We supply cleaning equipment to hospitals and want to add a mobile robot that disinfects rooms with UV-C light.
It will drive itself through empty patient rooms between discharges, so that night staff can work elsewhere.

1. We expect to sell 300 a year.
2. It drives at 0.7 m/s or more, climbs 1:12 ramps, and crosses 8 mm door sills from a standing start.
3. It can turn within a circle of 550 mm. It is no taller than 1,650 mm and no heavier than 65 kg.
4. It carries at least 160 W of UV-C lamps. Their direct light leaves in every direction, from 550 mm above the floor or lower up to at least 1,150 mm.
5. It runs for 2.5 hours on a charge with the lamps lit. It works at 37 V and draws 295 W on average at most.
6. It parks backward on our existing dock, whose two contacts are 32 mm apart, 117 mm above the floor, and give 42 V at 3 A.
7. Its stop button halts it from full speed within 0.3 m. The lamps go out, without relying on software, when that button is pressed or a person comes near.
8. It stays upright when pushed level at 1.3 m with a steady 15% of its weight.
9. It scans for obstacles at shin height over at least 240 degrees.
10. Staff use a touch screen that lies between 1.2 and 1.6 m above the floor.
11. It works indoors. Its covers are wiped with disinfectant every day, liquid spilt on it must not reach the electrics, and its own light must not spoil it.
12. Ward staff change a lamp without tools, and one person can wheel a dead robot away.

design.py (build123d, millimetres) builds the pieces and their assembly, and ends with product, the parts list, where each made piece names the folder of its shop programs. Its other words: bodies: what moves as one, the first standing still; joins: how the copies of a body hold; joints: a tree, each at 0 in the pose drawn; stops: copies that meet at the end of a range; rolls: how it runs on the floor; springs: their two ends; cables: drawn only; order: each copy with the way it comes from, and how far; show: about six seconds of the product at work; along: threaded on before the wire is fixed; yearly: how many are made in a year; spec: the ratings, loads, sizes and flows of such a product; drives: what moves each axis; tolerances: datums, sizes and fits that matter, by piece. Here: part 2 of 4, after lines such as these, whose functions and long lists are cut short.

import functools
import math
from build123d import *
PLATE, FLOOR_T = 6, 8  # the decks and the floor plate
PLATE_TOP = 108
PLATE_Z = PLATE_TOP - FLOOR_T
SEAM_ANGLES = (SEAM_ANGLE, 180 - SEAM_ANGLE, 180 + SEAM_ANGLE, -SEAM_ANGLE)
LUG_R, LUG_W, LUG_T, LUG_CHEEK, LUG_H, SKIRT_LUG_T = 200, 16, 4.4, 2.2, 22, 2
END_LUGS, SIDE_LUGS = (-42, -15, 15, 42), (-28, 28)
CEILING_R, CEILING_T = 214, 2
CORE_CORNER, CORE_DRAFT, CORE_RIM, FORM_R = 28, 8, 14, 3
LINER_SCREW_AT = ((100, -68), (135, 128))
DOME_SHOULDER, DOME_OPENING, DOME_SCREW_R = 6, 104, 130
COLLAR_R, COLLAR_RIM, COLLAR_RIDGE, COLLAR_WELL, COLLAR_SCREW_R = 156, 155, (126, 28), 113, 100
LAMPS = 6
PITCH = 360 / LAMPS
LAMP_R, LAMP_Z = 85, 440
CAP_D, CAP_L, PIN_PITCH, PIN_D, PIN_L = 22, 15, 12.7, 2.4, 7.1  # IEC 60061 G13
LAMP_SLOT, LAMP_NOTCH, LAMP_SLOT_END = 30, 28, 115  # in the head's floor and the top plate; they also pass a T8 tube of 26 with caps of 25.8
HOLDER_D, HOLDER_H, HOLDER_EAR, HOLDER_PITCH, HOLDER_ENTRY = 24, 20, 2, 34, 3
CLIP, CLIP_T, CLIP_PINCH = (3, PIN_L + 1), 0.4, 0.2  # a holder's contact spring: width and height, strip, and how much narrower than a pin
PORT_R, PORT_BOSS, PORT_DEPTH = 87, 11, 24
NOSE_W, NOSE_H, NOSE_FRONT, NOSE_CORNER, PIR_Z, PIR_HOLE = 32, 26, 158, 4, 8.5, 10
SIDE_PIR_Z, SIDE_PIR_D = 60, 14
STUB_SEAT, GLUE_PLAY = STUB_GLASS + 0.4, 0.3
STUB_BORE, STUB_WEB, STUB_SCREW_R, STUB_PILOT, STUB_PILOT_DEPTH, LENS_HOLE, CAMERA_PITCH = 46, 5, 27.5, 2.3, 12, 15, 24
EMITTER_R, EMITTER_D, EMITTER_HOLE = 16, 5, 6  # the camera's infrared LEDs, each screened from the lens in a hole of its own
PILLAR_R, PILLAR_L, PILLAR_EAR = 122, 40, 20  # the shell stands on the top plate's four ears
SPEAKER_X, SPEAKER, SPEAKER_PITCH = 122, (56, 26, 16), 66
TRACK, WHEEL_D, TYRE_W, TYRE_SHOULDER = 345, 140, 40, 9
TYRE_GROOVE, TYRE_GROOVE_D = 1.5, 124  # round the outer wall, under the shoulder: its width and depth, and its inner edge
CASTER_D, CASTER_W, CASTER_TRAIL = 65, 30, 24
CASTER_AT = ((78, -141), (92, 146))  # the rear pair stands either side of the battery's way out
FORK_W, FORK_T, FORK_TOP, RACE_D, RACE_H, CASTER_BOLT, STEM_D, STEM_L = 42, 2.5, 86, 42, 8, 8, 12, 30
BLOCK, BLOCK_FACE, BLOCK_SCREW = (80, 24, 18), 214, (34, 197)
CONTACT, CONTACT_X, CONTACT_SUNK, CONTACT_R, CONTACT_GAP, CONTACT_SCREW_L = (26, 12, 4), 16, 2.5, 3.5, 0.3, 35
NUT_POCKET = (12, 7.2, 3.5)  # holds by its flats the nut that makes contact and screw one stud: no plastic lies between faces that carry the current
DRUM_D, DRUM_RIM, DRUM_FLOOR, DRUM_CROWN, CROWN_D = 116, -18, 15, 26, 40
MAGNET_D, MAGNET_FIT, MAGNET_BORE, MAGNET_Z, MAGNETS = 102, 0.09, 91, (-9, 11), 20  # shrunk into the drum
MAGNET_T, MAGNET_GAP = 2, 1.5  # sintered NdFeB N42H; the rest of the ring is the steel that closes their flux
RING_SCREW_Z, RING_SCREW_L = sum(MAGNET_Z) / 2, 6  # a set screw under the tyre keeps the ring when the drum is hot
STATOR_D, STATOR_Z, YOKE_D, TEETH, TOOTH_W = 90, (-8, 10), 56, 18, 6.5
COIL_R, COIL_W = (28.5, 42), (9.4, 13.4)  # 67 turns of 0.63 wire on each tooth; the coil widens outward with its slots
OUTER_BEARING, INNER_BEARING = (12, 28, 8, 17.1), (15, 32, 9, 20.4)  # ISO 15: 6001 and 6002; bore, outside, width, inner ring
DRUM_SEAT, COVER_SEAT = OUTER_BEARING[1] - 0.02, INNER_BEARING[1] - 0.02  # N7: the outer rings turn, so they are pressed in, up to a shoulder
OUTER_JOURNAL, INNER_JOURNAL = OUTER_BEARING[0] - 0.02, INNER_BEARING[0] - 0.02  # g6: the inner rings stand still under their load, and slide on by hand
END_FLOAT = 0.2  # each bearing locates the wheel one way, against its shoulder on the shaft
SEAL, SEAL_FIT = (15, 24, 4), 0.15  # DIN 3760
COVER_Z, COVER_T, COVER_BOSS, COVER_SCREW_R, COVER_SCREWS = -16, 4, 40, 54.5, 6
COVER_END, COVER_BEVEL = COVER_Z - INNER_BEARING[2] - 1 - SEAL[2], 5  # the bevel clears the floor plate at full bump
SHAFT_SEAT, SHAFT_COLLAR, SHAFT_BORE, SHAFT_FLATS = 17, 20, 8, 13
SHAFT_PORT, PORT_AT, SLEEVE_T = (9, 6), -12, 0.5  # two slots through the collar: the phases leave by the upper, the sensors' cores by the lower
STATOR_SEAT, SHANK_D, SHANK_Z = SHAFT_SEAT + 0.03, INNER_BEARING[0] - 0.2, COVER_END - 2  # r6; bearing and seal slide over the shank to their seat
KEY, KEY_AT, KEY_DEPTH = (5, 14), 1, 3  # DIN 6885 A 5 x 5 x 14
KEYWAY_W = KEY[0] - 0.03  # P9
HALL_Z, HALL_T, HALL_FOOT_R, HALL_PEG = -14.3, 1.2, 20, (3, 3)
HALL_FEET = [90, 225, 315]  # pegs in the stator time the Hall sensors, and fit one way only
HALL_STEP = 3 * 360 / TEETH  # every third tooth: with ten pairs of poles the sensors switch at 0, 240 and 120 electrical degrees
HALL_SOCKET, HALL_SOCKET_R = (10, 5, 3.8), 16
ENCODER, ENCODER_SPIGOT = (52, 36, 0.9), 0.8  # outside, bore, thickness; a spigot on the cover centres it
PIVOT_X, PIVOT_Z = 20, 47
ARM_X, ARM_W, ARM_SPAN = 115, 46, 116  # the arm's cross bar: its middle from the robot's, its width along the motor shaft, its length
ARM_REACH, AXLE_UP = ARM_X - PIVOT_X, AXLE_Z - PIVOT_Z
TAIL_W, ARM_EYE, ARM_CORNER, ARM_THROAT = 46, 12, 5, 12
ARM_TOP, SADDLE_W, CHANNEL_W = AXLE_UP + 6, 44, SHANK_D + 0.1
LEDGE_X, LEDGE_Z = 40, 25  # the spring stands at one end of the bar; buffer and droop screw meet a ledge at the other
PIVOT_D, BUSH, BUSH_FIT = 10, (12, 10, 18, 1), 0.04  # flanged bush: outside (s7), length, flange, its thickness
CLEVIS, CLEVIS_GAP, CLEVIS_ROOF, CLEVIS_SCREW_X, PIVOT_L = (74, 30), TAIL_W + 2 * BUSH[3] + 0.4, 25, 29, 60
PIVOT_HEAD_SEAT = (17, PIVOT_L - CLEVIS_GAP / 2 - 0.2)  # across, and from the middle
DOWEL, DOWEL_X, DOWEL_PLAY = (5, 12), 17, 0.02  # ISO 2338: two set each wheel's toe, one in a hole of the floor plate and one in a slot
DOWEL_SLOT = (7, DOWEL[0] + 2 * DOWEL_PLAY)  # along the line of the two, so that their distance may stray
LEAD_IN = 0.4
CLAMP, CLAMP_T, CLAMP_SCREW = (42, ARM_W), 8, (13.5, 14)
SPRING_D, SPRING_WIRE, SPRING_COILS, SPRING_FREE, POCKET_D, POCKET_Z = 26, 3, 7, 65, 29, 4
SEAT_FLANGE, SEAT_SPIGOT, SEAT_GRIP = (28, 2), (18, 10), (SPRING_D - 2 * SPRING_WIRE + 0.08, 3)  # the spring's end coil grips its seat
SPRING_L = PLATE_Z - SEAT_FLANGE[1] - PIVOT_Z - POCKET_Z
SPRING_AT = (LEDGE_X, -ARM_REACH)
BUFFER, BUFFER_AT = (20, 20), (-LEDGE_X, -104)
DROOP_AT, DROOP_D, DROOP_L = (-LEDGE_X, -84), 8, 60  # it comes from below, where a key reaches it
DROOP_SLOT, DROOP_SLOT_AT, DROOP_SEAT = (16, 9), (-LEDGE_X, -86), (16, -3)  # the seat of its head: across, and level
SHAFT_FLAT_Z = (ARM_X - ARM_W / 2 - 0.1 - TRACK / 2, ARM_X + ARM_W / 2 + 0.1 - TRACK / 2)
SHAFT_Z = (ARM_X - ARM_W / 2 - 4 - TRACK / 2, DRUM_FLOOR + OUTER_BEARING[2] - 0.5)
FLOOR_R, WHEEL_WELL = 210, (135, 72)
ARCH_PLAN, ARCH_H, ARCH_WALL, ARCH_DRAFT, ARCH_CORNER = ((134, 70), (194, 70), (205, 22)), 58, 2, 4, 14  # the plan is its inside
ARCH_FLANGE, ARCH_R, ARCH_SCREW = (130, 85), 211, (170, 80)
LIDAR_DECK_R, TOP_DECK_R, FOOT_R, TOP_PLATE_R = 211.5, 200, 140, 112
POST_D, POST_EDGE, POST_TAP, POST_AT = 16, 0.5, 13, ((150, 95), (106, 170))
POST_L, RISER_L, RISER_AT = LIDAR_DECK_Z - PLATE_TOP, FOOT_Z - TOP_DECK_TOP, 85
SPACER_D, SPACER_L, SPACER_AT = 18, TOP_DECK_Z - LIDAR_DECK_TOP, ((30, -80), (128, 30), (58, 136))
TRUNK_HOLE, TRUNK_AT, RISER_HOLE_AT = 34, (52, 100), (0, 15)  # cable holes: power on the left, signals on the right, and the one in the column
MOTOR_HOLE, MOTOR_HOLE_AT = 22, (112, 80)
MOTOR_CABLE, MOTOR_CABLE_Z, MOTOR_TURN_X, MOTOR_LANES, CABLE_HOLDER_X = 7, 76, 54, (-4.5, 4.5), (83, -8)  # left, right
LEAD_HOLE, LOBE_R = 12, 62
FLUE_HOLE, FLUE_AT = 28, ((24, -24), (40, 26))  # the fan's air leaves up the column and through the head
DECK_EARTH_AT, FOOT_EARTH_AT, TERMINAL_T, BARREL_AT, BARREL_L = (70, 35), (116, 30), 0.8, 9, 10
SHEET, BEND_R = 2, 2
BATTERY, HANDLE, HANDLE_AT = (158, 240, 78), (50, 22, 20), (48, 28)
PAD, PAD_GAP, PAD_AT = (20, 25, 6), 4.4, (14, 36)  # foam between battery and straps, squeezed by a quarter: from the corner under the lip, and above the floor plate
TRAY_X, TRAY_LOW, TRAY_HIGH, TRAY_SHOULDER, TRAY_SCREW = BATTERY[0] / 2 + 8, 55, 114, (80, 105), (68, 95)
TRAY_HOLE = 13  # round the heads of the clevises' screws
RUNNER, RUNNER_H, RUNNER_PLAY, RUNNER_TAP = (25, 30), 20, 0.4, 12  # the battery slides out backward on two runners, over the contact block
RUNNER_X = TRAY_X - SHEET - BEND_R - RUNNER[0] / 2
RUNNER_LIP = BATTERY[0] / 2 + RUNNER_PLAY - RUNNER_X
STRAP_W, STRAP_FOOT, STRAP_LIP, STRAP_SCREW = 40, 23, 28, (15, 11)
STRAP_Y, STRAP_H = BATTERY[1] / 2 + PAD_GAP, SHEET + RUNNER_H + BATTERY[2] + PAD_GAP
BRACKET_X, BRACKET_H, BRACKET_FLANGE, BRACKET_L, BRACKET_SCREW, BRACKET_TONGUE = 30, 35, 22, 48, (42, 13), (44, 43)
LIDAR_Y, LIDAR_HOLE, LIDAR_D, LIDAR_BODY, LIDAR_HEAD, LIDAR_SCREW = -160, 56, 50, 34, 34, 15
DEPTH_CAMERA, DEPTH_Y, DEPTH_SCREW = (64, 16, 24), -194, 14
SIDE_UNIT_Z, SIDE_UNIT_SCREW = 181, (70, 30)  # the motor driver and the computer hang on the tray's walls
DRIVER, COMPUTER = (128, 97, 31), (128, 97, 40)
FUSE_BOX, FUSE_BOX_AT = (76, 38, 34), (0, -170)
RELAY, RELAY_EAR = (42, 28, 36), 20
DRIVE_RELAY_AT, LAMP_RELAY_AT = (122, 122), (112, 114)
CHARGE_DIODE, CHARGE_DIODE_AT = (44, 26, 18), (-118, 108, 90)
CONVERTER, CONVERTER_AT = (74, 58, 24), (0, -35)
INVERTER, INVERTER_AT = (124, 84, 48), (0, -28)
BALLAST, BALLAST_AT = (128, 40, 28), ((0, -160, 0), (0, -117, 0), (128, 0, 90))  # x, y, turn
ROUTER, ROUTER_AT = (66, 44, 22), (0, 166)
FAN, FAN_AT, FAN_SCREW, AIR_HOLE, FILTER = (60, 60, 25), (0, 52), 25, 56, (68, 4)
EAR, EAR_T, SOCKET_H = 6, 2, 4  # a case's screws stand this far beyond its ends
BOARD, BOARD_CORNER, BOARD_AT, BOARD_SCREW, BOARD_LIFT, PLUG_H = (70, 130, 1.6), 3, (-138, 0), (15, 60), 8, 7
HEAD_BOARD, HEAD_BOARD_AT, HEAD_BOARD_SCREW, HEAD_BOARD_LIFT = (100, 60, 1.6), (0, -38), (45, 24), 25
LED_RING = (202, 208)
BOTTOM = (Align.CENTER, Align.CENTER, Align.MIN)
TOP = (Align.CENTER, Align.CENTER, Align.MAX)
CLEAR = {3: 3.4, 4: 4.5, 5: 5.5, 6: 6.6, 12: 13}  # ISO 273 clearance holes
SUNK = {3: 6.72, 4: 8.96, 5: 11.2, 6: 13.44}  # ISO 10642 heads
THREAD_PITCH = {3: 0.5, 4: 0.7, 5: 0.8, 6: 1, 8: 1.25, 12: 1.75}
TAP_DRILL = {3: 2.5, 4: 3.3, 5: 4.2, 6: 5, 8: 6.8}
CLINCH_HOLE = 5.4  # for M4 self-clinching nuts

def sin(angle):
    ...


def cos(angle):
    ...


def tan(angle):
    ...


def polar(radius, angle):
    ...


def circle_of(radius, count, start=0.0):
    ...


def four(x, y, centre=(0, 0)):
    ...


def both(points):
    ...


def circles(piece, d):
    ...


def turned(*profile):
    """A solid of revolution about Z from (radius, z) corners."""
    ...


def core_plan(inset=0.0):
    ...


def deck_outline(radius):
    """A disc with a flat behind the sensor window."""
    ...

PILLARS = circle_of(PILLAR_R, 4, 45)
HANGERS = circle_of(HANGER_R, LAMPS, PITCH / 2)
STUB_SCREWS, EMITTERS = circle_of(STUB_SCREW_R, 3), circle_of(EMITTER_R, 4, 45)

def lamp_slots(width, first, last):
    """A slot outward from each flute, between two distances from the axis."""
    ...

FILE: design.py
# ======== Casters: bought, 65 mm, with a threaded stem


def make_caster_stem():
    """The fixed part: upper race, spanner hexagon and M12 stem. z = 0 bears on the floor plate."""
    hexagon = PLATE_Z - FORK_TOP - RACE_H
    with BuildPart() as stem:
        Cylinder(STEM_D / 2, STEM_L, align=BOTTOM)
        with BuildSketch():
            RegularPolygon(11, 6, major_radius=False)
        extrude(amount=-hexagon)
        with Locations((0, 0, -hexagon)):
            Cylinder(RACE_D / 2, RACE_H, align=TOP)
        fillet(stem.edges().filter_by(GeomType.CIRCLE).sort_by(SortBy.RADIUS)[-2:], 2)
        with Locations((0, 0, -hexagon - RACE_H)):  # the king pin, riveted over under the fork
            Cylinder(6, FORK_T + 0.1, align=TOP)
        with Locations((0, 0, -hexagon - RACE_H - FORK_T - 0.1)):
            Cylinder(12, 3, align=TOP)
    return stem.part


def make_caster_fork():
    """The pressed fork with its axle bolt and nut. The origin is on the floor, under the swivel."""
    axle = (-CASTER_TRAIL, CASTER_D / 2)
    with BuildPart() as fork:
        with BuildSketch(Plane.YZ) as side:
            Polygon((-RACE_D / 2, FORK_TOP), (axle[0] - 12, axle[1] - 9), (axle[0] + 9, axle[1] - 9), (RACE_D / 2, 62), (RACE_D / 2, FORK_TOP),
                    align=None)
            fillet(side.vertices().group_by(Axis.Y)[0], 8)
        extrude(amount=FORK_W / 2, both=True)
        with BuildSketch():
            with Locations((0, RACE_D / 2 - 40)):
                RectangleRounded(FORK_W + 0.2, 80, 14)
        extrude(amount=FORK_TOP, mode=Mode.INTERSECT)
        with BuildSketch():
            with Locations((0, RACE_D / 2 - 40 - FORK_T)):
                RectangleRounded(FORK_W - 2 * FORK_T, 80, 14 - FORK_T)
        extrude(amount=FORK_TOP - FORK_T, mode=Mode.SUBTRACT)
        Cylinder(6.05, FORK_TOP, align=BOTTOM, mode=Mode.SUBTRACT)
        with BuildSketch(Plane.YZ):
            with Locations(axle):
                Circle(CASTER_BOLT / 2)
        extrude(amount=FORK_W / 2 + 7, both=True)
        with BuildSketch(Plane.YZ.offset(FORK_W / 2), Plane.YZ.offset(-FORK_W / 2 - 5)):
            with Locations(axle):
                RegularPolygon(6.5, 6, major_radius=False)
        extrude(amount=5)
    return fork.part


def make_caster_wheel():
    """Crowned polyurethane tread on a nylon centre; its axis is z."""
    r, w, hub = CASTER_D / 2, CASTER_W / 2, FORK_W / 2 - FORK_T - 0.3
    half = ((CASTER_BOLT / 2 + 0.05, hub), (9, hub), (10, w - 3), (19, w - 3), (20, w), (r, w))
    with BuildPart() as wheel:
        with BuildSketch(Plane.XZ) as section:
            Polygon(*half, *[(a, -b) for a, b in reversed(half)], align=None)
            fillet(section.vertices().group_by(Axis.X)[-1], 12)
        revolve(axis=Axis.Z)
    return wheel.part


# ======== Hub motors, 5.5 inch, direct drive: their axis is z, outward

DRUM_OUTSIDE = ((CROWN_D / 2, DRUM_CROWN), (DRUM_D / 2 - 6, TYRE_W / 2), (DRUM_D / 2 - 0.8, TYRE_W / 2), (DRUM_D / 2, TYRE_W / 2 - 0.8),
                (DRUM_D / 2, DRUM_RIM))
DRUM_INSIDE = ((MAGNET_D / 2 + 0.5, DRUM_RIM), (MAGNET_D / 2, DRUM_RIM + 0.5), (MAGNET_D / 2, MAGNET_Z[1]), (MAGNET_D / 2 - 2, MAGNET_Z[1]),
               (MAGNET_D / 2 - 2, DRUM_FLOOR),
               (DRUM_SEAT / 2 + 0.5, DRUM_FLOOR), (DRUM_SEAT / 2, DRUM_FLOOR + 0.5), (DRUM_SEAT / 2, DRUM_FLOOR + OUTER_BEARING[2]),
               (11, DRUM_FLOOR + OUTER_BEARING[2]), (11, DRUM_FLOOR + OUTER_BEARING[2] + 0.8))
COVER_TOP = COVER_Z + ENCODER_SPIGOT
COVER_SPIGOT = ((ENCODER[1] / 2 - 0.05, COVER_TOP), (ENCODER[1] / 2 - 0.05, COVER_Z),
                (MAGNET_D / 2 - 0.52, COVER_Z), (MAGNET_D / 2 - 0.02, COVER_Z - 0.5), (MAGNET_D / 2 - 0.02, DRUM_RIM), (DRUM_D / 2 - 0.2, DRUM_RIM),
                (DRUM_D / 2 - 0.2, DRUM_RIM - COVER_T))
COVER_HUB = ((COVER_BOSS / 2 - COVER_BEVEL, COVER_END), (COVER_BOSS / 2, COVER_END + COVER_BEVEL), (COVER_BOSS / 2, DRUM_RIM - COVER_T))
COVER_BORE = ((COVER_SEAT / 2 + 0.5, COVER_TOP), (COVER_SEAT / 2, COVER_TOP - 0.5), (COVER_SEAT / 2, COVER_Z - INNER_BEARING[2]),
              (SEAL[1] / 2, COVER_Z - INNER_BEARING[2]), (SEAL[1] / 2, COVER_END + 0.5), (SEAL[1] / 2 + 0.5, COVER_END))
SHAFT_SHOULDER = DRUM_FLOOR - END_FLOAT
SHAFT_OUTBOARD = ((OUTER_JOURNAL / 2 - 0.5, SHAFT_Z[1]), (OUTER_JOURNAL / 2, SHAFT_Z[1] - 0.5), (OUTER_JOURNAL / 2, SHAFT_SHOULDER),
                  (STATOR_SEAT / 2 - 0.5, SHAFT_SHOULDER), (STATOR_SEAT / 2, SHAFT_SHOULDER - 0.5), (STATOR_SEAT / 2, STATOR_Z[0]),
                  (SHAFT_COLLAR / 2, STATOR_Z[0]))
SHAFT_INBOARD = ((SHANK_D / 2 - 0.8, SHAFT_Z[0]), (SHANK_D / 2, SHAFT_Z[0] + 0.8), (SHANK_D / 2, SHANK_Z - 1), (INNER_JOURNAL / 2, SHANK_Z),
                 (INNER_JOURNAL / 2, COVER_Z), (SHAFT_COLLAR / 2, COVER_Z))
SHAFT_BORE_END = PORT_AT + 2
COVER_TAP = 9


def ring(outside, bore, z0, z1):
    return turned((bore / 2, z0), (outside / 2, z0), (outside / 2, z1), (bore / 2, z1))


def tapped(d, depth):
    """A blind tapped hole down from z = 0, with its drilled run-out."""
    r, end = TAP_DRILL[d] / 2, -depth - 3 * THREAD_PITCH[d]
    return turned((0, 0), (d / 2, 0), (d / 2, -depth), (r, -depth), (r, end), (0, end - r / tan(59)))


def make_motor_shaft():
    """Stands still, clamped by its flats; the leads leave through its bore."""
    bore = SHAFT_BORE / 2
    with BuildPart() as shaft:
        add(turned((0, SHAFT_Z[1]), *SHAFT_OUTBOARD, *reversed(SHAFT_INBOARD), (bore, SHAFT_Z[0]), (bore, SHAFT_BORE_END),
                   (0, SHAFT_BORE_END + bore / tan(59))))
        with Locations(*[(0, side * (SHAFT_FLATS / 2 + 5), SHAFT_FLAT_Z[0]) for side in (1, -1)]):
            Box(SHAFT_COLLAR, 10, SHAFT_FLAT_Z[1] - SHAFT_FLAT_Z[0], align=BOTTOM, mode=Mode.SUBTRACT)
        with BuildSketch(Plane.XZ.offset(KEY_DEPTH - SHAFT_SEAT / 2)):
            with Locations((0, KEY_AT)):
                SlotOverall(KEY[1], KEYWAY_W, rotation=90)
        extrude(amount=-KEY[0], mode=Mode.SUBTRACT)
        with BuildSketch(Plane.XZ):
            with Locations((0, PORT_AT)):
                SlotOverall(*SHAFT_PORT)
        extrude(amount=SHAFT_COLLAR, both=True, mode=Mode.SUBTRACT)
    return shaft.part


def make_port_sleeve():
    """Round tube, which takes the shape of its slot."""
    with BuildPart() as sleeve:
        with BuildSketch(Plane.XY.offset(SHAFT_BORE / 2)):
            SlotOverall(*SHAFT_PORT)
            SlotOverall(*[size - 2 * SLEEVE_T for size in SHAFT_PORT], mode=Mode.SUBTRACT)
        extrude(amount=(SHAFT_COLLAR - SHAFT_BORE) / 2 + 0.5)
    return sleeve.part


def make_key():
    with BuildPart() as key:
        with BuildSketch(Plane.XZ.offset(KEY_DEPTH - SHAFT_SEAT / 2)):
            with Locations((0, KEY_AT)):
                SlotOverall(KEY[1], KEY[0], rotation=90)
        extrude(amount=-KEY[0])
    return key.part


def make_stator():
    with BuildPart() as stator:
        with BuildSketch(Plane.XY.offset(STATOR_Z[0])):
            Circle(STATOR_D / 2)
            Circle(COIL_R[1] + 1, mode=Mode.SUBTRACT)
            with PolarLocations(STATOR_D / 2, TEETH, 180 / TEETH):
                Rectangle(10, 2.5, mode=Mode.SUBTRACT)
            with PolarLocations((YOKE_D / 2 + COIL_R[1] + 1) / 2, TEETH):
                Rectangle(COIL_R[1] + 3 - YOKE_D / 2, TOOTH_W)
            Circle(YOKE_D / 2)
            Circle(SHAFT_SEAT / 2, mode=Mode.SUBTRACT)
            with Locations(*[polar(HALL_FOOT_R, angle) for angle in HALL_FEET]):
                Circle(HALL_PEG[0] / 2, mode=Mode.SUBTRACT)
            Rectangle(KEY[0], SHAFT_SEAT / 2 + KEY[0] - KEY_DEPTH + 0.3, align=(Align.CENTER, Align.MIN), mode=Mode.SUBTRACT)
        extrude(amount=STATOR_Z[1] - STATOR_Z[0])
    return stator.part


def make_winding():
    """A coil on each tooth, and the ring that links them."""
    stack, middle = STATOR_Z[1] - STATOR_Z[0], sum(STATOR_Z) / 2
    with BuildPart() as coil:
        for radius, width in zip(COIL_R, COIL_W):
            with BuildSketch(Plane.YZ.offset(radius)):
                with Locations((0, middle)):
                    RectangleRounded(width, stack + 7, 3)
        loft(ruled=True)
        with Locations((0, 0, middle)):
            Box(STATOR_D, TOOTH_W, stack, mode=Mode.SUBTRACT)
    with BuildPart() as winding:
        add(ring(2 * COIL_R[0] + 2, 2 * COIL_R[0] - 3, STATOR_Z[0] - 3.2, STATOR_Z[0] - 1))
        with PolarLocations(0, TEETH):
            add(coil.part)
    return winding.part


def make_hall_board():
    """Three Hall sensors beside the teeth, the read head of the ring encoder, and a keyed socket for their seven cores."""
    with BuildPart() as board:
        add(ring(STATOR_D - 1, 28, HALL_Z, HALL_Z + HALL_T))
        with Locations((0, 0, HALL_Z + HALL_T)):
            with Locations(*[polar(HALL_FOOT_R, angle) for angle in HALL_FEET]):
                Cylinder(3, STATOR_Z[0] - HALL_Z - HALL_T, align=BOTTOM)
                Cylinder(HALL_PEG[0] / 2 - 0.03, STATOR_Z[0] + HALL_PEG[1] - HALL_Z - HALL_T, align=BOTTOM)
            with PolarLocations(STATOR_D / 2 - 1.8, 3, start_angle=HALL_STEP, angular_range=3 * HALL_STEP):
                Box(1.5, 4, STATOR_Z[0] - HALL_Z - HALL_T, align=BOTTOM)
            with Locations((0, -HALL_SOCKET_R)):
                Box(*HALL_SOCKET, align=(Align.CENTER, Align.MAX, Align.MIN))
        with BuildSketch(Plane.XZ.offset(HALL_SOCKET_R)) as mouth:
            with Locations((0, HALL_Z + HALL_T + HALL_SOCKET[2] / 2)):
                Rectangle(HALL_SOCKET[0] - 2, HALL_SOCKET[2] - 1)
            chamfer(mouth.vertices().group_by(Axis.Y)[-1], 0.6)
        extrude(amount=1, mode=Mode.SUBTRACT)
        with Locations((0, 22, HALL_Z)):
            Box(5, 5, 0.4, align=TOP)
    return board.part


def make_encoder_ring():
    with BuildPart() as encoder:
        add(ring(*ENCODER[:2], COVER_Z, COVER_Z + ENCODER[2]))
        chamfer(circles(encoder, ENCODER[1]).sort_by(Axis.Z)[0], LEAD_IN)
    return encoder.part


def make_magnet_ring():
    with BuildPart() as rotor:
        with BuildSketch(Plane.XY.offset(MAGNET_Z[0])):
            Circle((MAGNET_D + MAGNET_FIT) / 2)
            Circle(MAGNET_BORE / 2, mode=Mode.SUBTRACT)
            with PolarLocations(MAGNET_BORE / 2, MAGNETS):
                Rectangle(2 * MAGNET_T, MAGNET_GAP, mode=Mode.SUBTRACT)
        extrude(amount=MAGNET_Z[1] - MAGNET_Z[0])
    return rotor.part


def make_wheel_drum():
    with BuildPart() as drum:
        add(turned((0, DRUM_CROWN), *DRUM_OUTSIDE, *DRUM_INSIDE, (0, DRUM_INSIDE[-1][1])))
        with Locations(*[Pos(x, y, DRUM_RIM) * Rot(180, 0, 0) for x, y in circle_of(COVER_SCREW_R, COVER_SCREWS)]):
            add(tapped(3, COVER_TAP), mode=Mode.SUBTRACT)
        with BuildSketch(Plane.YZ):
            with Locations((0, RING_SCREW_Z)):
                Circle(4 / 2)
        extrude(amount=DRUM_D, mode=Mode.SUBTRACT)
    return drum.part


def make_motor_cover():
    with BuildPart() as cover:
        add(turned(*COVER_SPIGOT, *reversed(COVER_HUB), *reversed(COVER_BORE)))
        with Locations(*circle_of(COVER_SCREW_R, COVER_SCREWS)):
            Cylinder(CLEAR[3] / 2, DRUM_D, mode=Mode.SUBTRACT)
    return cover.part


def make_tyre():
    with BuildPart() as tyre:
        add(ring(WHEEL_D, DRUM_D + 0.1, -TYRE_W / 2, TYRE_W / 2))
        fillet(tyre.edges().filter_by(GeomType.CIRCLE).group_by(SortBy.RADIUS)[-1], TYRE_SHOULDER)
        add(ring(TYRE_GROOVE_D + 2 * TYRE_GROOVE, TYRE_GROOVE_D, TYRE_W / 2 - TYRE_GROOVE, TYRE_W), mode=Mode.SUBTRACT)
    return tyre.part


def make_inner_ring(bore, outside, width, split_at):
    return ring(split_at, bore, 0, width)


def make_outer_ring(bore, outside, width, split_at):
    """With the balls and the seals, which lie a little under its faces."""
    r, inner, seals = outside / 2, split_at / 2 + 0.05, outside / 2 - (outside - bore) / 7
    return turned((inner, 0.3), (seals, 0.3), (seals, 0), (r, 0), (r, width), (seals, width), (seals, width - 0.3), (inner, width - 0.3))


def make_shaft_seal():
    bore, outside, width = SEAL[0], SEAL[1] + SEAL_FIT, SEAL[2]
    return turned((bore / 2, width - 1), (bore / 2 + 1, 0), (outside / 2, 0), (outside / 2, width), (outside / 2 - 1.2, width),
                  (outside / 2 - 1.2, 1.2), (bore / 2 + 1.6, 1.2), (bore / 2 + 1, width))


# ======== Suspension: the origin of the arm and of the clevis is on the pivot

CLEVIS_TOP = PLATE_Z - PIVOT_Z
CLAMP_TAP, CLEVIS_TAP = 14, 14
SHOULDER_SCREWS = {8: (6, 11, 13, 5.5, 4), 10: (8, 12.5, 16, 7, 5)}  # ISO 7379: thread, its length, head across and high, key
DOWEL_DRILL, DOWEL_DEPTH = DOWEL[0] - 0.2, DOWEL[1] / 2


def arm_plan():
    """A tail from the pivot, and a bar across its end."""
    with BuildSketch() as plan:
        with Locations((0, -ARM_REACH)):
            RectangleRounded(ARM_SPAN, ARM_W, ARM_CORNER)
        with Locations((0, ARM_EYE)):
            Rectangle(TAIL_W, ARM_REACH + ARM_EYE, align=(Align.CENTER, Align.MAX))
        fillet([v for v in plan.vertices() if abs(abs(v.X) - TAIL_W / 2) < 0.01 and v.Y < 0], ARM_THROAT)
    return plan.sketch


def make_swing_arm():
    """A channel in the bar takes the motor shaft by its flats. Turned round, the left arm serves the right."""
    with BuildPart() as arm:
        with BuildSketch(Plane.XY.offset(-ARM_EYE)):
            add(arm_plan())
        extrude(amount=ARM_EYE + ARM_TOP)
        with BuildSketch(Plane.YZ):
            with Locations((-ARM_REACH, -ARM_EYE)):
                Rectangle(ARM_W, ARM_EYE + ARM_TOP, align=(Align.CENTER, Align.MIN))
            Rectangle(ARM_REACH, 2 * ARM_EYE, align=(Align.MAX, Align.CENTER))
            Circle(ARM_EYE)
            Circle(BUSH[0] / 2, mode=Mode.SUBTRACT)
        extrude(amount=ARM_SPAN, both=True, mode=Mode.INTERSECT)
        with BuildSketch(Plane.XZ.offset(ARM_REACH)):
            with Locations((SADDLE_W / 2, ARM_EYE)):
                Rectangle(ARM_SPAN, ARM_TOP, align=(Align.MIN, Align.MIN))
            with Locations((-SADDLE_W / 2, LEDGE_Z)):
                Rectangle(ARM_SPAN, ARM_TOP, align=(Align.MAX, Align.MIN))
            with Locations((0, AXLE_UP - SHAFT_FLATS / 2)):
                Rectangle(CHANNEL_W, ARM_TOP, align=(Align.CENTER, Align.MIN))
        extrude(amount=ARM_W, both=True, mode=Mode.SUBTRACT)
        with Locations((*SPRING_AT, POCKET_Z)):
            Cylinder(POCKET_D / 2, ARM_TOP, align=BOTTOM, mode=Mode.SUBTRACT)
        with Locations((*DROOP_AT, DROOP_SEAT[1])):
            Cylinder(DROOP_SEAT[0] / 2, ARM_EYE, align=TOP, mode=Mode.SUBTRACT)
        with BuildSketch():
            with Locations(DROOP_SLOT_AT):
                SlotOverall(*DROOP_SLOT, rotation=90)
        extrude(amount=ARM_TOP, both=True, mode=Mode.SUBTRACT)
        chamfer([*circles(arm, BUSH[0]), circles(arm, POCKET_D).sort_by(Axis.Z)[-1]], LEAD_IN)
        with Locations(*[(x, y, ARM_TOP) for x, y in four(*CLAMP_SCREW, (0, -ARM_REACH))]):
            add(tapped(5, CLAMP_TAP), mode=Mode.SUBTRACT)
    return arm.part


def make_shaft_clamp():
    """Bears on the shaft's upper flat, 0.5 clear of the arm, so that its screws squeeze the shaft."""
    with BuildPart() as clamp:
        with BuildSketch():
            RectangleRounded(*CLAMP, 3)
        extrude(amount=CLAMP_T)
        with Locations(*[(x, y, CLAMP_T) for x, y in four(*CLAMP_SCREW)]):
            CounterSinkHole(CLEAR[5] / 2, SUNK[5] / 2, counter_sink_angle=90)
    return clamp.part


def clevis_profile():
    with BuildSketch() as profile:
        with Locations((0, CLEVIS_TOP)):
            Rectangle(CLEVIS[1], CLEVIS_TOP + ARM_EYE, align=(Align.CENTER, Align.MAX))
        fillet(profile.vertices().group_by(Axis.Y)[0], ARM_EYE - 1)
    return profile.sketch


def make_clevis():
    """Takes an ISO 7379 shoulder screw: head in the +x cheek, thread in the other."""
    with BuildPart() as clevis:
        with BuildSketch(Plane.YZ):
            add(clevis_profile())
            Circle(8 / 2, mode=Mode.SUBTRACT)
        extrude(amount=CLEVIS[0] / 2, both=True)
        with Locations((0, 0, CLEVIS_ROOF)):
            Box(CLEVIS_GAP, 50, 50, align=TOP, mode=Mode.SUBTRACT)
        for d, start in ((PIVOT_D, 0), PIVOT_HEAD_SEAT):
            with BuildSketch(Plane.YZ.offset(start)):
                Circle(d / 2)
            extrude(amount=CLEVIS[0], mode=Mode.SUBTRACT)
        chamfer(circles(clevis, PIVOT_D).sort_by(Axis.X)[-1], LEAD_IN)
        with Locations(*[(side * CLEVIS_SCREW_X, 0, CLEVIS_TOP) for side in (1, -1)]):
            add(tapped(6, CLEVIS_TAP), mode=Mode.SUBTRACT)
        r, drilled, end = DOWEL[0] / 2, DOWEL_DRILL / 2, -DOWEL_DEPTH - 2
        with Locations(*[(side * DOWEL_X, 0, CLEVIS_TOP) for side in (1, -1)]):
            add(turned((0, 0), (r + LEAD_IN, 0), (r, -LEAD_IN), (r, -DOWEL_DEPTH), (drilled, -DOWEL_DEPTH), (drilled, end),
                       (0, end - drilled / tan(59))), mode=Mode.SUBTRACT)
    return clevis.part


def make_shoulder_screw(d, length):
    """ISO 7379; z = 0 is the shoulder's end."""
    size, reach, head, high, key = SHOULDER_SCREWS[d]
    r, tip = d / 2 - 0.02, size / 2
    with BuildPart() as screw:
        add(turned((0, -reach), (tip - 0.6, -reach), (tip, 0.6 - reach), (tip, 0), (r, 0), (r, length), (head / 2, length),
                   (head / 2, length + high), (0, length + high)))
        add(key_socket(key, length + high, key - 1), mode=Mode.SUBTRACT)
    return screw.part


def make_dowel():
    with BuildPart() as dowel:
        Cylinder(DOWEL[0] / 2, DOWEL[1], align=BOTTOM)
        chamfer(circles(dowel, DOWEL[0]), 0.5)
    return dowel.part


def make_bush():
    outside, length, flange, thick = BUSH[0] + BUSH_FIT, *BUSH[1:]
    return turned((PIVOT_D / 2 + 0.02, thick - length), (outside / 2, thick - length), (outside / 2, 0), (flange / 2, 0), (flange / 2, thick),
                  (PIVOT_D / 2 + 0.02, thick))


def make_spring():
    return ring(SPRING_D, SPRING_D - 2 * SPRING_WIRE, 0, SPRING_L)


SEAT_PROFILE = ((SEAT_SPIGOT[0] / 2 - 1.5, -SEAT_FLANGE[1] - SEAT_SPIGOT[1]), (SEAT_SPIGOT[0] / 2, 1.5 - SEAT_FLANGE[1] - SEAT_SPIGOT[1]),
                (SEAT_SPIGOT[0] / 2, -SEAT_FLANGE[1] - 2 * SEAT_GRIP[1]), (SEAT_GRIP[0] / 2, -SEAT_FLANGE[1] - SEAT_GRIP[1]),
                (SEAT_GRIP[0] / 2, -SEAT_FLANGE[1]), (SEAT_FLANGE[0] / 2, -SEAT_FLANGE[1]), (SEAT_FLANGE[0] / 2, 0))


def make_spring_seat():
    return turned((5 / 2, 0), (5 / 2, SEAT_PROFILE[0][1]), *SEAT_PROFILE)


def make_buffer():
    with BuildPart() as buffer:
        Cylinder(BUFFER[0] / 2, BUFFER[1], align=TOP)
        Cylinder(6 / 2, 10, align=BOTTOM)
    return buffer.part


# ======== Chassis. Each plate lists its holes: clear, countersunk (from above or below) and tapped, by size.


def on_arms(x, y):
    """Where a point of the arm lies in the robot's plan: left, right."""
    return [(side * (PIVOT_X - y), side * x) for side in (1, -1)]


CASTERS, POSTS, SPACERS = both(CASTER_AT), [p for at in POST_AT for p in four(*at)], both(SPACER_AT)
RISERS, TRUNKS, PORTS = four(RISER_AT, RISER_AT), both([TRUNK_AT]), circle_of(PORT_R, LAMPS, PITCH / 2)
LOBES = circle_of(LOBE_R, LAMPS, PITCH / 2)  # each lamp's upper lead rises behind a land
COLUMN_OPENINGS = [(TRUNK_HOLE, [RISER_HOLE_AT]), (LEAD_HOLE, LOBES), (FLUE_HOLE, both(FLUE_AT))]
SHELL_LUGS = [turn + a for turn, lugs in ((0, END_LUGS), (180, END_LUGS), (90, SIDE_LUGS), (-90, SIDE_LUGS)) for a in lugs]
CLEVIS_SCREWS, DOWELS = [on_arms(x, 0) + on_arms(-x, 0) for x in (CLEVIS_SCREW_X, DOWEL_X)]
DOWEL_HOLES, DOWEL_SLOTS = DOWELS[:2], DOWELS[2:]
SPRINGS, DROOPS, BUFFERS = [on_arms(*at) for at in (SPRING_AT, DROOP_AT, BUFFER_AT)]
CABLE_HOLDERS = [(x, MOTOR_HOLE_AT[1] + lane) for x, lane in zip(CABLE_HOLDER_X, MOTOR_LANES)]
TRAY_SCREWS, STRAP_SCREWS, ARCH_SCREWS = four(*TRAY_SCREW), four(STRAP_SCREW[1], STRAP_Y + STRAP_SCREW[0]), four(*ARCH_SCREW)
BRACKET_SCREWS, FAN_SCREWS = four(*BRACKET_SCREW, (0, LIDAR_Y)), four(FAN_SCREW, FAN_SCREW, FAN_AT)
BOARD_SCREWS, HEAD_BOARD_SCREWS = four(*BOARD_SCREW, BOARD_AT), four(*HEAD_BOARD_SCREW, HEAD_BOARD_AT)

CEILING_SCREWS = circle_of(TOP_DECK_R - 10, 6, 30)
COLLAR_SCREWS, DOME_SCREWS = circle_of(COLLAR_SCREW_R, LAMPS, PITCH / 2), circle_of(DOME_SCREW_R, LAMPS)
HOLDER_SCREWS = [(x + side * HOLDER_PITCH / 2 * cos(k * PITCH), y + side * HOLDER_PITCH / 2 * sin(k * PITCH))
                 for k, (x, y) in enumerate(circle_of(LAMP_R, LAMPS)) for side in (1, -1)]


def ears(size, at):
    """Where the two screws of a case stand; at is x, y and, if given, a turn."""
    x, y, turn = (*at, 0)[:3]
    return [(x + side * (size[0] / 2 + EAR) * cos(turn), y + side * (size[0] / 2 + EAR) * sin(turn)) for side in (1, -1)]


def relay_ear(at):
    """A relay's one screw lies toward the axle."""
    return at[0], at[1] - math.copysign(RELAY_EAR, at[1])


FLOOR_UNIT_SCREWS = ears(FUSE_BOX, FUSE_BOX_AT) + ears(CHARGE_DIODE, CHARGE_DIODE_AT) + [relay_ear(DRIVE_RELAY_AT)]
DECK_UNIT_SCREWS = ears(INVERTER, INVERTER_AT) + ears(ROUTER, ROUTER_AT) + [p for at in BALLAST_AT for p in ears(BALLAST, at)] + [relay_ear(LAMP_RELAY_AT)]
FLOOR_HOLES = {"clear": {12: CASTERS, 6: POSTS + CLEVIS_SCREWS, 5: SPRINGS + TRAY_SCREWS, 4: [polar(LUG_R, a) for a in SHELL_LUGS + list(SEAM_ANGLES)]},
               "tapped": {6: BUFFERS + DROOPS, 5: STRAP_SCREWS, 4: FLOOR_UNIT_SCREWS + both([BLOCK_SCREW]) + CABLE_HOLDERS, 3: ARCH_SCREWS}}
LIDAR_DECK_HOLES = {"above": {6: POSTS}, "tapped": {6: SPACERS, 4: BRACKET_SCREWS + ears(CONVERTER, CONVERTER_AT), 3: both(LINER_SCREW_AT)}}
TOP_DECK_HOLES = {"above": {6: SPACERS}, "below": {6: RISERS},
                  "tapped": {4: DECK_UNIT_SCREWS + FAN_SCREWS + [DECK_EARTH_AT], 3: BOARD_SCREWS + CEILING_SCREWS}}
FOOT_HOLES = {"clear": {6: PORTS}, "above": {6: RISERS}, "tapped": {4: DOME_SCREWS + [FOOT_EARTH_AT], 3: HOLDER_SCREWS + COLLAR_SCREWS}}
TOP_PLATE_HOLES = {"clear": {6: PORTS, 4: HANGERS + PILLARS}, "tapped": {3: HOLDER_SCREWS + HEAD_BOARD_SCREWS}}


def plate(outline, openings, holes, thickness=PLATE):
    """A chassis plate from its outline, its round openings (diameter, places) and its table of screw holes."""
    with BuildPart() as part:
        with BuildSketch():
            add(outline)
            for d, places in openings + [(d if kind == "tapped" else CLEAR[d], places) for kind, sizes in holes.items()
                                         for d, places in sizes.items()]:
                with Locations(*places):
                    Circle(d / 2, mode=Mode.SUBTRACT)
        extrude(amount=thickness)
        for kind, face in (("above", Pos(0, 0, thickness)), ("below", Rot(180, 0, 0))):
            for d, places in holes.get(kind, {}).items():
                with Locations(*[Pos(at) * face for at in places]):
                    CounterSinkHole(CLEAR[d] / 2, SUNK[d] / 2, thickness, counter_sink_angle=90)
    return part.part


def disc(radius):
    with BuildSketch() as outline:
        Circle(radius)
    return outline.sketch


def dowel_slot(at):
    with BuildSketch() as slot:
        with Locations(at):
            SlotOverall(*DOWEL_SLOT, rotation=90)
    return slot.sketch


def make_floor_plate(milled=True):
    with BuildSketch() as outline:
        Circle(FLOOR_R)
        with Locations(*both([(WHEEL_WELL[0] + 50, 0)])):
            RectangleRounded(100, 2 * WHEEL_WELL[1], 6, mode=Mode.SUBTRACT)
    with BuildPart() as floor:
        add(plate(outline.sketch, [(MOTOR_HOLE, [MOTOR_HOLE_AT])], FLOOR_HOLES, FLOOR_T))
        if milled:
            with BuildSketch():
                add([dowel_slot(at) for at in DOWEL_SLOTS])
                with Locations(*DOWEL_HOLES):
                    Circle((DOWEL[0] + DOWEL_PLAY) / 2)
            extrude(amount=FLOOR_T, mode=Mode.SUBTRACT)
            chamfer(floor.edges(Select.LAST).group_by(Axis.Z)[0], LEAD_IN)
    return floor.part


def arch_form(inset=0.0):
    """All that lies under a wheel arch's outer face, or under its inner face."""
    floor, grow = ARCH_WALL - inset, (ARCH_WALL - inset) * (1 - sin(ARCH_DRAFT)) / cos(ARCH_DRAFT)
    with BuildPart() as form:
        with Locations((TRACK / 2, 0, floor)):
            Box(2 * ARCH_FLANGE[1] - 20, 2 * ARCH_FLANGE[1] + 50, 10, align=TOP)
        with BuildSketch(Plane.XY.offset(floor)) as plan:
            Polygon(*[(x, -y) for x, y in ARCH_PLAN], *reversed(ARCH_PLAN), align=None)
            fillet(plan.vertices(), ARCH_CORNER)
            if grow:
                offset(amount=grow)
        extrude(amount=ARCH_H - ARCH_WALL, taper=ARCH_DRAFT)
        fillet(form.faces().filter_by(Plane.XY).sort_by(Axis.Z)[1].inner_wires()[0].edges(), ARCH_WALL + inset)
        fillet(form.edges().group_by(Axis.Z)[-1], 2 * FORM_R + ARCH_WALL - inset)
    return form.part


def arch_outline():
    with BuildSketch() as outline:
        with Locations((ARCH_FLANGE[0], 0)):
            RectangleRounded(ARCH_R, 2 * ARCH_FLANGE[1], 10, align=(Align.MIN, Align.CENTER))
        Circle(ARCH_R, mode=Mode.INTERSECT)
    return outline.sketch


def make_wheel_arch():
    """Shuts the left wheel's well against spray and lint; turned round, it serves the right."""
    with BuildPart() as arch:
        add(arch_form())
        add(arch_form(ARCH_WALL), mode=Mode.SUBTRACT)
        extrude(arch_outline(), amount=2 * ARCH_H, both=True, mode=Mode.INTERSECT)
        with Locations(*[at for at in ARCH_SCREWS if at[0] > 0]):
            Cylinder(CLEAR[3] / 2, 4 * ARCH_WALL, mode=Mode.SUBTRACT)
    return arch.part


def make_lidar_deck():
    return plate(deck_outline(LIDAR_DECK_R), [(LIDAR_HOLE, [(0, LIDAR_Y)]), (AIR_HOLE, [FAN_AT]), (TRUNK_HOLE, TRUNKS)], LIDAR_DECK_HOLES)


def make_top_deck():
    return plate(disc(TOP_DECK_R), [(AIR_HOLE, [FAN_AT]), (TRUNK_HOLE, TRUNKS)], TOP_DECK_HOLES)


def make_foot_plate():
    return plate(disc(FOOT_R), [*COLUMN_OPENINGS, (LEAD_HOLE, circle_of(LAMP_R, LAMPS))], FOOT_HOLES)


def make_top_plate():
    """The upper holders hang in its notches, which leave the tubes' pins room to rise."""
    with BuildSketch() as outline:
        Circle(TOP_PLATE_R)
        for turn in (45, -45):
            SlotCenterToCenter(2 * PILLAR_R, PILLAR_EAR, rotation=turn)
        add(lamp_slots(LAMP_NOTCH, LAMP_R, TOP_PLATE_R + LAMP_NOTCH), mode=Mode.SUBTRACT)
        fillet([v for v in outline.vertices() if abs(math.hypot(v.X, v.Y) - TOP_PLATE_R) < 0.01 and abs(v.Y) > 1], 2)
    return plate(outline.sketch, COLUMN_OPENINGS, TOP_PLATE_HOLES)


def make_upper_liner():
    """The black ceiling of the lidar slot; its rim carries the light ring."""
    with BuildPart() as liner:
        with BuildSketch():
            Circle(CEILING_R)
            add(core_plan(CORE_RIM), mode=Mode.SUBTRACT)
            with Locations(*CEILING_SCREWS):
                Circle(CLEAR[3] / 2, mode=Mode.SUBTRACT)
        extrude(amount=CEILING_T)
    return liner.part


def make_post(length=POST_L):
    with BuildPart() as post:
        Cylinder(POST_D / 2, length, align=BOTTOM)
        chamfer(post.edges().filter_by(GeomType.CIRCLE), POST_EDGE)
        with Locations(Pos(0, 0, length), Rot(180, 0, 0)):
            add(tapped(6, POST_TAP), mode=Mode.SUBTRACT)
    return post.part


def make_riser():
    return make_post(RISER_L)


def make_spacer():
    with BuildPart() as spacer:
        Cylinder(SPACER_D / 2, SPACER_L, align=BOTTOM)
        chamfer(spacer.edges().filter_by(GeomType.CIRCLE), POST_EDGE)
        Hole(CLEAR[6] / 2)
    return spacer.part


def folded(section, length):
    """Sheet bent square along y, from the (x, z) corners of its underside."""
    corners = [Vector(p) for p in section]
    normals = [Vector(a.Y - b.Y, b.X - a.X).normalized() for a, b in zip(corners, corners[1:])]
    top = [p + (m + n) * SHEET / (1 + m.dot(n)) for p, m, n in zip(corners, normals[:1] + normals, normals + normals[-1:])]
    with BuildPart() as sheet:
        with BuildSketch(Plane.XZ) as profile:
            Polygon(*corners, *reversed(top), align=None)
            for under_it, over_it, m, n in zip(corners[1:], top[1:], normals, normals[1:]):
                inner, outer = (over_it, under_it) if m.cross(n).Z > 0 else (under_it, over_it)
                fillet(profile.vertices().sort_by_distance(inner)[0], BEND_R)
                fillet(profile.vertices().sort_by_distance(outer)[0], BEND_R + SHEET)
        extrude(amount=length / 2, both=True)
    return sheet.part


TRAY_SECTION = ((-TRAY_X, TRAY_HIGH), (-TRAY_X, 0), (TRAY_X, 0), (TRAY_X, TRAY_HIGH))
STRAP_SECTION = ((-STRAP_LIP, STRAP_H), (0, STRAP_H), (0, 0), (STRAP_FOOT, 0))
BRACKET_SECTION = ((-BRACKET_X - BRACKET_FLANGE, BRACKET_H), (-BRACKET_X, BRACKET_H), (-BRACKET_X, 0), (BRACKET_X, 0), (BRACKET_X, BRACKET_H),
                   (BRACKET_X + BRACKET_FLANGE, BRACKET_H))
LIDAR_SCREWS = [(LIDAR_SCREW, LIDAR_SCREW), (-LIDAR_SCREW, -LIDAR_SCREW)]
DEPTH_SCREWS = both([(DEPTH_SCREW, DEPTH_Y - LIDAR_Y)])


def make_battery_tray():
    """Its walls carry the motor driver and the computer on clinch nuts."""
    end, (high, low) = BATTERY[1] / 2, TRAY_SHOULDER
    with BuildPart() as tray:
        add(folded(TRAY_SECTION, BATTERY[1]))
        with BuildSketch(Plane.YZ) as wall:
            Polygon((-end, -1), (end, -1), (end, TRAY_LOW), (low, TRAY_LOW), (high, TRAY_HIGH), (-high, TRAY_HIGH), (-low, TRAY_LOW),
                    (-end, TRAY_LOW), align=None)
            fillet([v for v in wall.vertices() if v.Y > 0], 5)
            with Locations(*four(*SIDE_UNIT_SCREW, (0, SIDE_UNIT_Z - PLATE_TOP))):
                Circle(CLINCH_HOLE / 2, mode=Mode.SUBTRACT)
        extrude(amount=2 * TRAY_X, both=True, mode=Mode.INTERSECT)
        with Locations(*four(*TRAY_SCREW)):
            Cylinder(CLEAR[5] / 2, 4 * SHEET, mode=Mode.SUBTRACT)
        with Locations(*CLEVIS_SCREWS):
            Cylinder(TRAY_HOLE / 2, 4 * SHEET, mode=Mode.SUBTRACT)
    return tray.part


def make_battery_runner():
    """The left one; its lip guides the battery's side. It is screwed from below, with the tray, so that no metal lies under the cells."""
    with BuildPart() as runner:
        Box(RUNNER[0], BATTERY[1], RUNNER[1], align=BOTTOM)
        with Locations((RUNNER_LIP, 0, RUNNER_H)):
            Box(RUNNER[0], BATTERY[1], RUNNER[1], align=(Align.MAX, Align.CENTER, Align.MIN), mode=Mode.SUBTRACT)
        with Locations(*[Pos(TRAY_SCREW[0] - RUNNER_X, end * TRAY_SCREW[1]) * Rot(180, 0, 0) for end in (1, -1)]):
            add(tapped(5, RUNNER_TAP), mode=Mode.SUBTRACT)
    return runner.part


def make_battery_strap():
    """One at each end of the battery, with a lip over its top; the rear one comes off to free it."""
    with BuildPart() as strap:
        add(folded(STRAP_SECTION, STRAP_W))
        with Locations(*[(STRAP_SCREW[0], side * STRAP_SCREW[1]) for side in (1, -1)]):
            Cylinder(CLEAR[5] / 2, 4 * SHEET, mode=Mode.SUBTRACT)
    return strap.part


def make_lidar_bracket():
    """Hangs under the lidar deck; its tongue carries the depth camera behind the window."""
    with BuildPart() as bracket:
        add(folded(BRACKET_SECTION, BRACKET_L))
        with BuildSketch():
            RectangleRounded(*BRACKET_TONGUE, 3, align=(Align.CENTER, Align.MAX))
        extrude(amount=SHEET)
        with BuildSketch():
            with Locations(*LIDAR_SCREWS, *DEPTH_SCREWS):
                Circle(CLEAR[3] / 2)
            with Locations(*four(*BRACKET_SCREW)):
                Circle(CLEAR[4] / 2)
        extrude(amount=2 * BRACKET_H, mode=Mode.SUBTRACT)
    return bracket.part


def contact_pocket():
    with BuildSketch() as pocket:
        RectangleRounded(CONTACT[0] + 2 * CONTACT_GAP, CONTACT[1] + 2 * CONTACT_GAP, CONTACT_R)
    return pocket.sketch


def nut_pocket():
    with BuildSketch() as pocket:
        RectangleRounded(*NUT_POCKET[:2], CONTACT_R)
    return pocket.sketch


def make_contact_block():
    """The insulator of the dock contacts; z = 0 is its outer face, and y is up."""
    width, depth, height = BLOCK
    with BuildPart() as block:
        Box(width, height, depth, align=TOP)
        with BuildSketch():
            with Locations(*both([(CONTACT_X, 0)])):
                add(contact_pocket())
        extrude(amount=-CONTACT_SUNK, mode=Mode.SUBTRACT)
        with BuildSketch(Plane.XY.offset(-CONTACT_SUNK)):
            with Locations(*both([(CONTACT_X, 0)])):
                add(nut_pocket())
        extrude(amount=-NUT_POCKET[2], mode=Mode.SUBTRACT)
        with Locations(*both([(CONTACT_X, 0)])):
            Hole(CLEAR[4] / 2)
        with Locations(*[Pos(side * BLOCK_SCREW[0], height / 2, BLOCK_SCREW[1] - BLOCK_FACE) * Rot(-90, 0, 0) for side in (1, -1)]):
            CounterSinkHole(CLEAR[4] / 2, SUNK[4] / 2, height, counter_sink_angle=90)
    return block.part


def make_contact():
    with BuildPart() as contact:
        with BuildSketch():
            RectangleRounded(*CONTACT[:2], CONTACT_R)
        extrude(amount=CONTACT[2])
        with Locations((0, 0, CONTACT[2])):
            CounterSinkHole(CLEAR[4] / 2, SUNK[4] / 2, counter_sink_angle=90)
    return contact.part


def make_control_board():
    with BuildPart() as board:
        with BuildSketch():
            RectangleRounded(*BOARD[:2], BOARD_CORNER)
            with Locations(*four(*BOARD_SCREW)):
                Circle(3.2 / 2, mode=Mode.SUBTRACT)
        extrude(amount=BOARD[2])
    return board.part


# ======== Bought electrics. Each stands on z = 0; its sockets are (x, y) on its top.

FUSE_WAYS = {"battery": (-30, 10), "converter": (0, 10), "lamps": (15, 10), "drives": (30, 10),  # the 37 V bank
             "board": (-30, -9), "head": (-15, -9), "computer": (0, -9), "lidar": (15, -9), "12 V": (30, -9)}
RELAY_WAYS = {0: (0, -7), 1: (14, -7), 2: (0, 7), 3: (14, 7), "coil": (-14, 7), "release": (-14, -7)}
CHARGE_DIODE_WAYS = {"in": (14, 0), "out": (0, 0), "sense": (-14, 0)}
DRIVER_WAYS = {"supply": (-45, 30), "left": (38, 0), "right": (22, 15), "can": (45, 34)}
INVERTER_WAYS = {"supply": (50, 28), "earth": (35, 28), "remote": (-50, 28), "mains": (50, -30)}
BALLAST_WAYS = {"mains": (50, 0), 0: (-45, 0), 1: (-33, 0), 2: (-21, 0), 3: (-9, 0)}
ROUTER_WAYS = {"supply": (-24, 0), "network": (-8, 0)}
HEAD_BOARD_WAYS = {"supply": (-12, 22), "network": (0, 22), "signals": (12, 22), "power button": (-28, 22), "speaker": (28, 22), "camera": (0, 4),
                   "display": (0, -22), "front sensor": (-24, -22), "service": (24, -22), "left sensor": (42, 0), "right sensor": (-42, 0),
                   "rear sensor": (42, 12)}
BATTERY_WAYS = {"load": (-44, 1, 20), "dock": (-55, 1, 65), "inlet": (40, 1, 68), "signals": (-35, 1, 50)}  # x, end, height: all behind
COMPUTER_WAYS = {"supply": (1, 14, 11), "board": (1, 14, 29), "router": (1, -4, 11), "head": (1, -4, 29),
                 "lidar": (-1, 14, 11), "depth camera": (-1, 14, 29)}  # end, up, out
CONVERTER_WAYS = {"supply": (-14, -1), "12 V": (-28, -1)}  # x, end


def socket():
    """A keyed socket on z = 0."""
    with BuildPart() as shroud:
        Box(10, 9, SOCKET_H, align=BOTTOM)
        with BuildSketch(Plane.XY.offset(SOCKET_H)) as mouth:
            Rectangle(8, 7)
            chamfer(mouth.vertices().group_by(Axis.Y)[-1], 1)
        extrude(amount=-1, mode=Mode.SUBTRACT)
    return shroud.part


def cased(size, ways=(), screws=None, fins=0):
    """A case on a flange with screw holes, with cooling fins and sockets on its top."""
    length, width, height = size
    screws = screws or ears(size, (0, 0))
    with BuildPart() as unit:
        with BuildSketch():
            RectangleRounded(2 * max(x for x, _ in screws) + 10, 2 * max(y for _, y in screws) + 14, 3)
            with Locations(*screws):
                Circle(CLEAR[4] / 2, mode=Mode.SUBTRACT)
        extrude(amount=EAR_T)
        with BuildSketch():
            RectangleRounded(length, width, 3)
        extrude(amount=height)
        if fins:
            with Locations((0, 0, height)):
                with GridLocations(6, 0, fins, 1):
                    Box(3, width, 5, align=TOP, mode=Mode.SUBTRACT)
        if ways:
            with Locations(*[(x, y, height) for x, y in ways]):
                add(socket())
    return unit.part


def make_motor_driver():
    return cased(DRIVER, DRIVER_WAYS.values(), four(*SIDE_UNIT_SCREW), fins=4)


def make_computer():
    with BuildPart() as computer:
        add(cased(COMPUTER, screws=four(*SIDE_UNIT_SCREW), fins=18))
        with Locations(*[Pos(-end * COMPUTER[0] / 2, up, out) * Rot(0, -90 * end, 0) for end, up, out in COMPUTER_WAYS.values()]):
            add(socket())
    return computer.part


def make_converter():
    with BuildPart() as converter:
        add(cased(CONVERTER, fins=10))
        with Locations(*[Pos(x, end * CONVERTER[1] / 2, CONVERTER[2] / 2) * Rot(-90 * end, 0, 0) for x, end in CONVERTER_WAYS.values()]):
            add(socket())
    return converter.part


def make_relay():
    with BuildPart() as relay:
        with BuildSketch():
            with Locations((0, RELAY_EAR / 2)):
                SlotCenterToCenter(RELAY_EAR, 12, rotation=90)
            with Locations((0, RELAY_EAR)):
                Circle(CLEAR[4] / 2, mode=Mode.SUBTRACT)
        extrude(amount=EAR_T)
        Box(*RELAY, align=BOTTOM)
        with Locations(*[(x, y, RELAY[2]) for x, y in RELAY_WAYS.values()]):
            add(socket())
    return relay.part


def make_battery():
    with BuildPart() as battery:
        Box(*BATTERY, align=BOTTOM)
        fillet(battery.edges(), 4)
        with BuildSketch(Plane.XY.offset(HANDLE_AT[1])):  # a loop to pull it out by
            with Locations((HANDLE_AT[0], BATTERY[1] / 2)):
                RectangleRounded(HANDLE[0], 2 * HANDLE[1], 10)
                RectangleRounded(HANDLE[0] - 4, 2 * HANDLE[1] - 4, 8, mode=Mode.SUBTRACT)
        extrude(amount=HANDLE[2] / 2, both=True)
        with Locations(*[Pos(x, end * BATTERY[1] / 2, z) * Rot(-90 * end, 0, 0) for x, end, z in BATTERY_WAYS.values()]):
            add(socket())
    return battery.part


def make_foam_pad():
    with BuildPart() as pad:
        Box(*PAD, align=BOTTOM)
    return pad.part


def make_fan():
    side, _, height = FAN
    with BuildPart() as fan:
        with BuildSketch():
            RectangleRounded(side, side, 4)
            Circle(AIR_HOLE / 2 + 0.5, mode=Mode.SUBTRACT)
            with Locations(*four(FAN_SCREW, FAN_SCREW)):
                Circle(CLEAR[4] / 2, mode=Mode.SUBTRACT)
        extrude(amount=height)
        Cylinder(13, height - 2, align=BOTTOM)
        with PolarLocations(20, 4, 45):
            Box(20, 3, 2, align=BOTTOM)
        with Locations((0, 0, height / 2 + 1)):
            with PolarLocations(19, 7):
                Box(15, 15, 1.2, rotation=(50, 0, 0))
    return fan.part


def make_fan_filter():
    """A washable mesh in a magnetic frame, which clings under the lidar deck."""
    side, height = FILTER
    with BuildPart() as frame:
        with BuildSketch():
            RectangleRounded(side, side, 4)
            with GridLocations(7, 7, 8, 8):
                Rectangle(6, 6, mode=Mode.SUBTRACT)
        extrude(amount=-height)
    return frame.part


def make_lidar():
    with BuildPart() as lidar:
        with BuildSketch():
            RectangleRounded(LIDAR_D, LIDAR_D, 6)
        extrude(amount=LIDAR_BODY)
        add(turned((0, LIDAR_BODY), (LIDAR_D / 2, LIDAR_BODY), (LIDAR_D / 2, LIDAR_BODY + 14), (LIDAR_D / 2 - 4, LIDAR_BODY + LIDAR_HEAD),
                   (0, LIDAR_BODY + LIDAR_HEAD)))
        with Locations(*LIDAR_SCREWS):
            Cylinder(3 / 2, 8, align=BOTTOM, mode=Mode.SUBTRACT)
        with Locations(*[Pos(x, LIDAR_D / 2, 19) * Rot(-90, 0, 0) for x in (-12, 0)]):
            add(socket())
    return lidar.part


def make_depth_camera():
    length, depth, height = DEPTH_CAMERA
    with BuildPart() as camera:
        with BuildSketch(Plane.XZ):
            RectangleRounded(length, height, 5, align=(Align.CENTER, Align.MIN))
        extrude(amount=depth / 2, both=True)
        with BuildSketch(Plane.XZ.offset(depth / 2)):
            with Locations((-20, height - 8), (0, height - 8), (20, height - 8)):
                Circle(4)
        extrude(amount=-1.5, mode=Mode.SUBTRACT)
        with Locations(*both([(DEPTH_SCREW, 0)])):
            Cylinder(3 / 2, 8, align=BOTTOM, mode=Mode.SUBTRACT)
        with Locations(Pos(-length / 2, 2, height / 2) * Rot(0, -90, 0)):
            add(socket())
    return camera.part


def make_ceiling_camera():
    """Lights the ceiling's markers with its own infrared LEDs; z = 0 bears on the stub's web."""
    with BuildPart() as camera:
        Box(30, 30, 16, align=TOP)
        Cylinder(LENS_HOLE / 2 - 0.5, STUB_WEB - 0.5, align=BOTTOM)
        with Locations(*EMITTERS):
            Cylinder(EMITTER_D / 2, STUB_WEB - 0.5, align=BOTTOM)
        fillet(circles(camera, EMITTER_D).group_by(Axis.Z)[-1], 2)
        with Locations(*both([(CAMERA_PITCH / 2, 0)])):
            Cylinder(3 / 2, 8, align=TOP, mode=Mode.SUBTRACT)
        with Locations(Pos(0, 4, -16) * Rot(180, 0, 0)):
            add(socket())
    return camera.part


def make_head_board():
    length, width, thick = HEAD_BOARD
    with BuildPart() as board:
        with BuildSketch():
            RectangleRounded(length, width, 3)
            with Locations(*four(*HEAD_BOARD_SCREW)):
                Circle(3.2 / 2, mode=Mode.SUBTRACT)
        extrude(amount=thick)
        with Locations(*[(x, y, thick) for x, y in HEAD_BOARD_WAYS.values()]):
            add(socket())
        with Locations((-21, 0, thick), (21, 0, thick)):
            Box(20, 20, 3, align=BOTTOM)
    return board.part


def make_speaker():
    with BuildPart() as speaker:
        with BuildSketch():
            SlotCenterToCenter(SPEAKER_PITCH, 9)
        extrude(amount=5)
        with BuildSketch():
            RectangleRounded(*SPEAKER[:2], 6)
        extrude(amount=SPEAKER[2])
        with BuildSketch():
            SlotOverall(SPEAKER[0] - 8, SPEAKER[1] - 6)
        extrude(amount=2, mode=Mode.SUBTRACT)
        with Locations(*both([(SPEAKER_PITCH / 2, 0)])):
            Hole(3 / 2)
    return speaker.part


def make_lamp_holder():
    """IEC 60061 G13, twist-lock: the pins come in by the slot from -y, and a quarter turn in the groove clips them into the contact springs.
    z = 0 is its back, where the leads come in."""
    with BuildPart() as holder:
        with BuildSketch():
            SlotCenterToCenter(HOLDER_PITCH, 8)
            with Locations(*both([(HOLDER_PITCH / 2, 0)])):
                Circle(CLEAR[3] / 2, mode=Mode.SUBTRACT)
        extrude(amount=HOLDER_EAR)
        Cylinder(HOLDER_D / 2, HOLDER_H, align=BOTTOM)
        with BuildSketch(Plane.XY.offset(HOLDER_H)):
            Circle((PIN_PITCH + PIN_D) / 2 + 0.02)
            Circle((PIN_PITCH - PIN_D) / 2 - 0.02, mode=Mode.SUBTRACT)
            with Locations((0, PIN_PITCH / 2)):
                Rectangle(HOLDER_ENTRY, HOLDER_D, align=(Align.CENTER, Align.MAX))
        extrude(amount=-PIN_L - 0.5, mode=Mode.SUBTRACT)
        with Locations(*[(side * PIN_PITCH / 2, 0, HOLDER_H) for side in (1, -1)]):
            Box(PIN_D + 4 * CLIP_T, *CLIP, align=TOP, mode=Mode.SUBTRACT)
    return holder.part


def make_holder_contact():
    """A fork of spring strip, between whose jaws a pin is turned."""
    gap = PIN_D - CLIP_PINCH
    with BuildPart() as contact:
        Box(gap + 2 * CLIP_T, CLIP[0], CLIP[1] - CLIP_T, align=BOTTOM)
        with Locations((0, 0, CLIP_T)):
            Box(gap, *CLIP, align=BOTTOM, mode=Mode.SUBTRACT)
    return contact.part


def make_led_ring():
    inner, outer = LED_RING
    with BuildPart() as leds:
        add(ring(2 * outer, 2 * inner, 0, 0.6))
        with PolarLocations((inner + outer) / 2, 48):
            Box(3, 3.5, 2, align=BOTTOM)
    return leds.part


# Panel parts: z = 0 is the panel's outer face.

PIR_BODY = PIR_HOLE - GLUE_PLAY


def make_presence_sensor():
    with BuildPart() as sensor:
        add(turned((0, -12), (PIR_BODY / 2, -12), (PIR_BODY / 2, 0), (6.5, 0), (6.5, 0.8), (0, 0.8)))
        with Locations((0, 0, -1.2)):
            lens = Sphere(5.8, mode=Mode.PRIVATE)
        add(split(lens, Plane.XY.offset(0.5), mode=Mode.PRIVATE))
    return sensor.part


def make_side_sensor():
    return turned((0, -12), (PIR_BODY / 2, -12), (PIR_BODY / 2, 0), (SIDE_PIR_D / 2, 0), (SIDE_PIR_D / 2, 1), (4, 2), (0, 2))
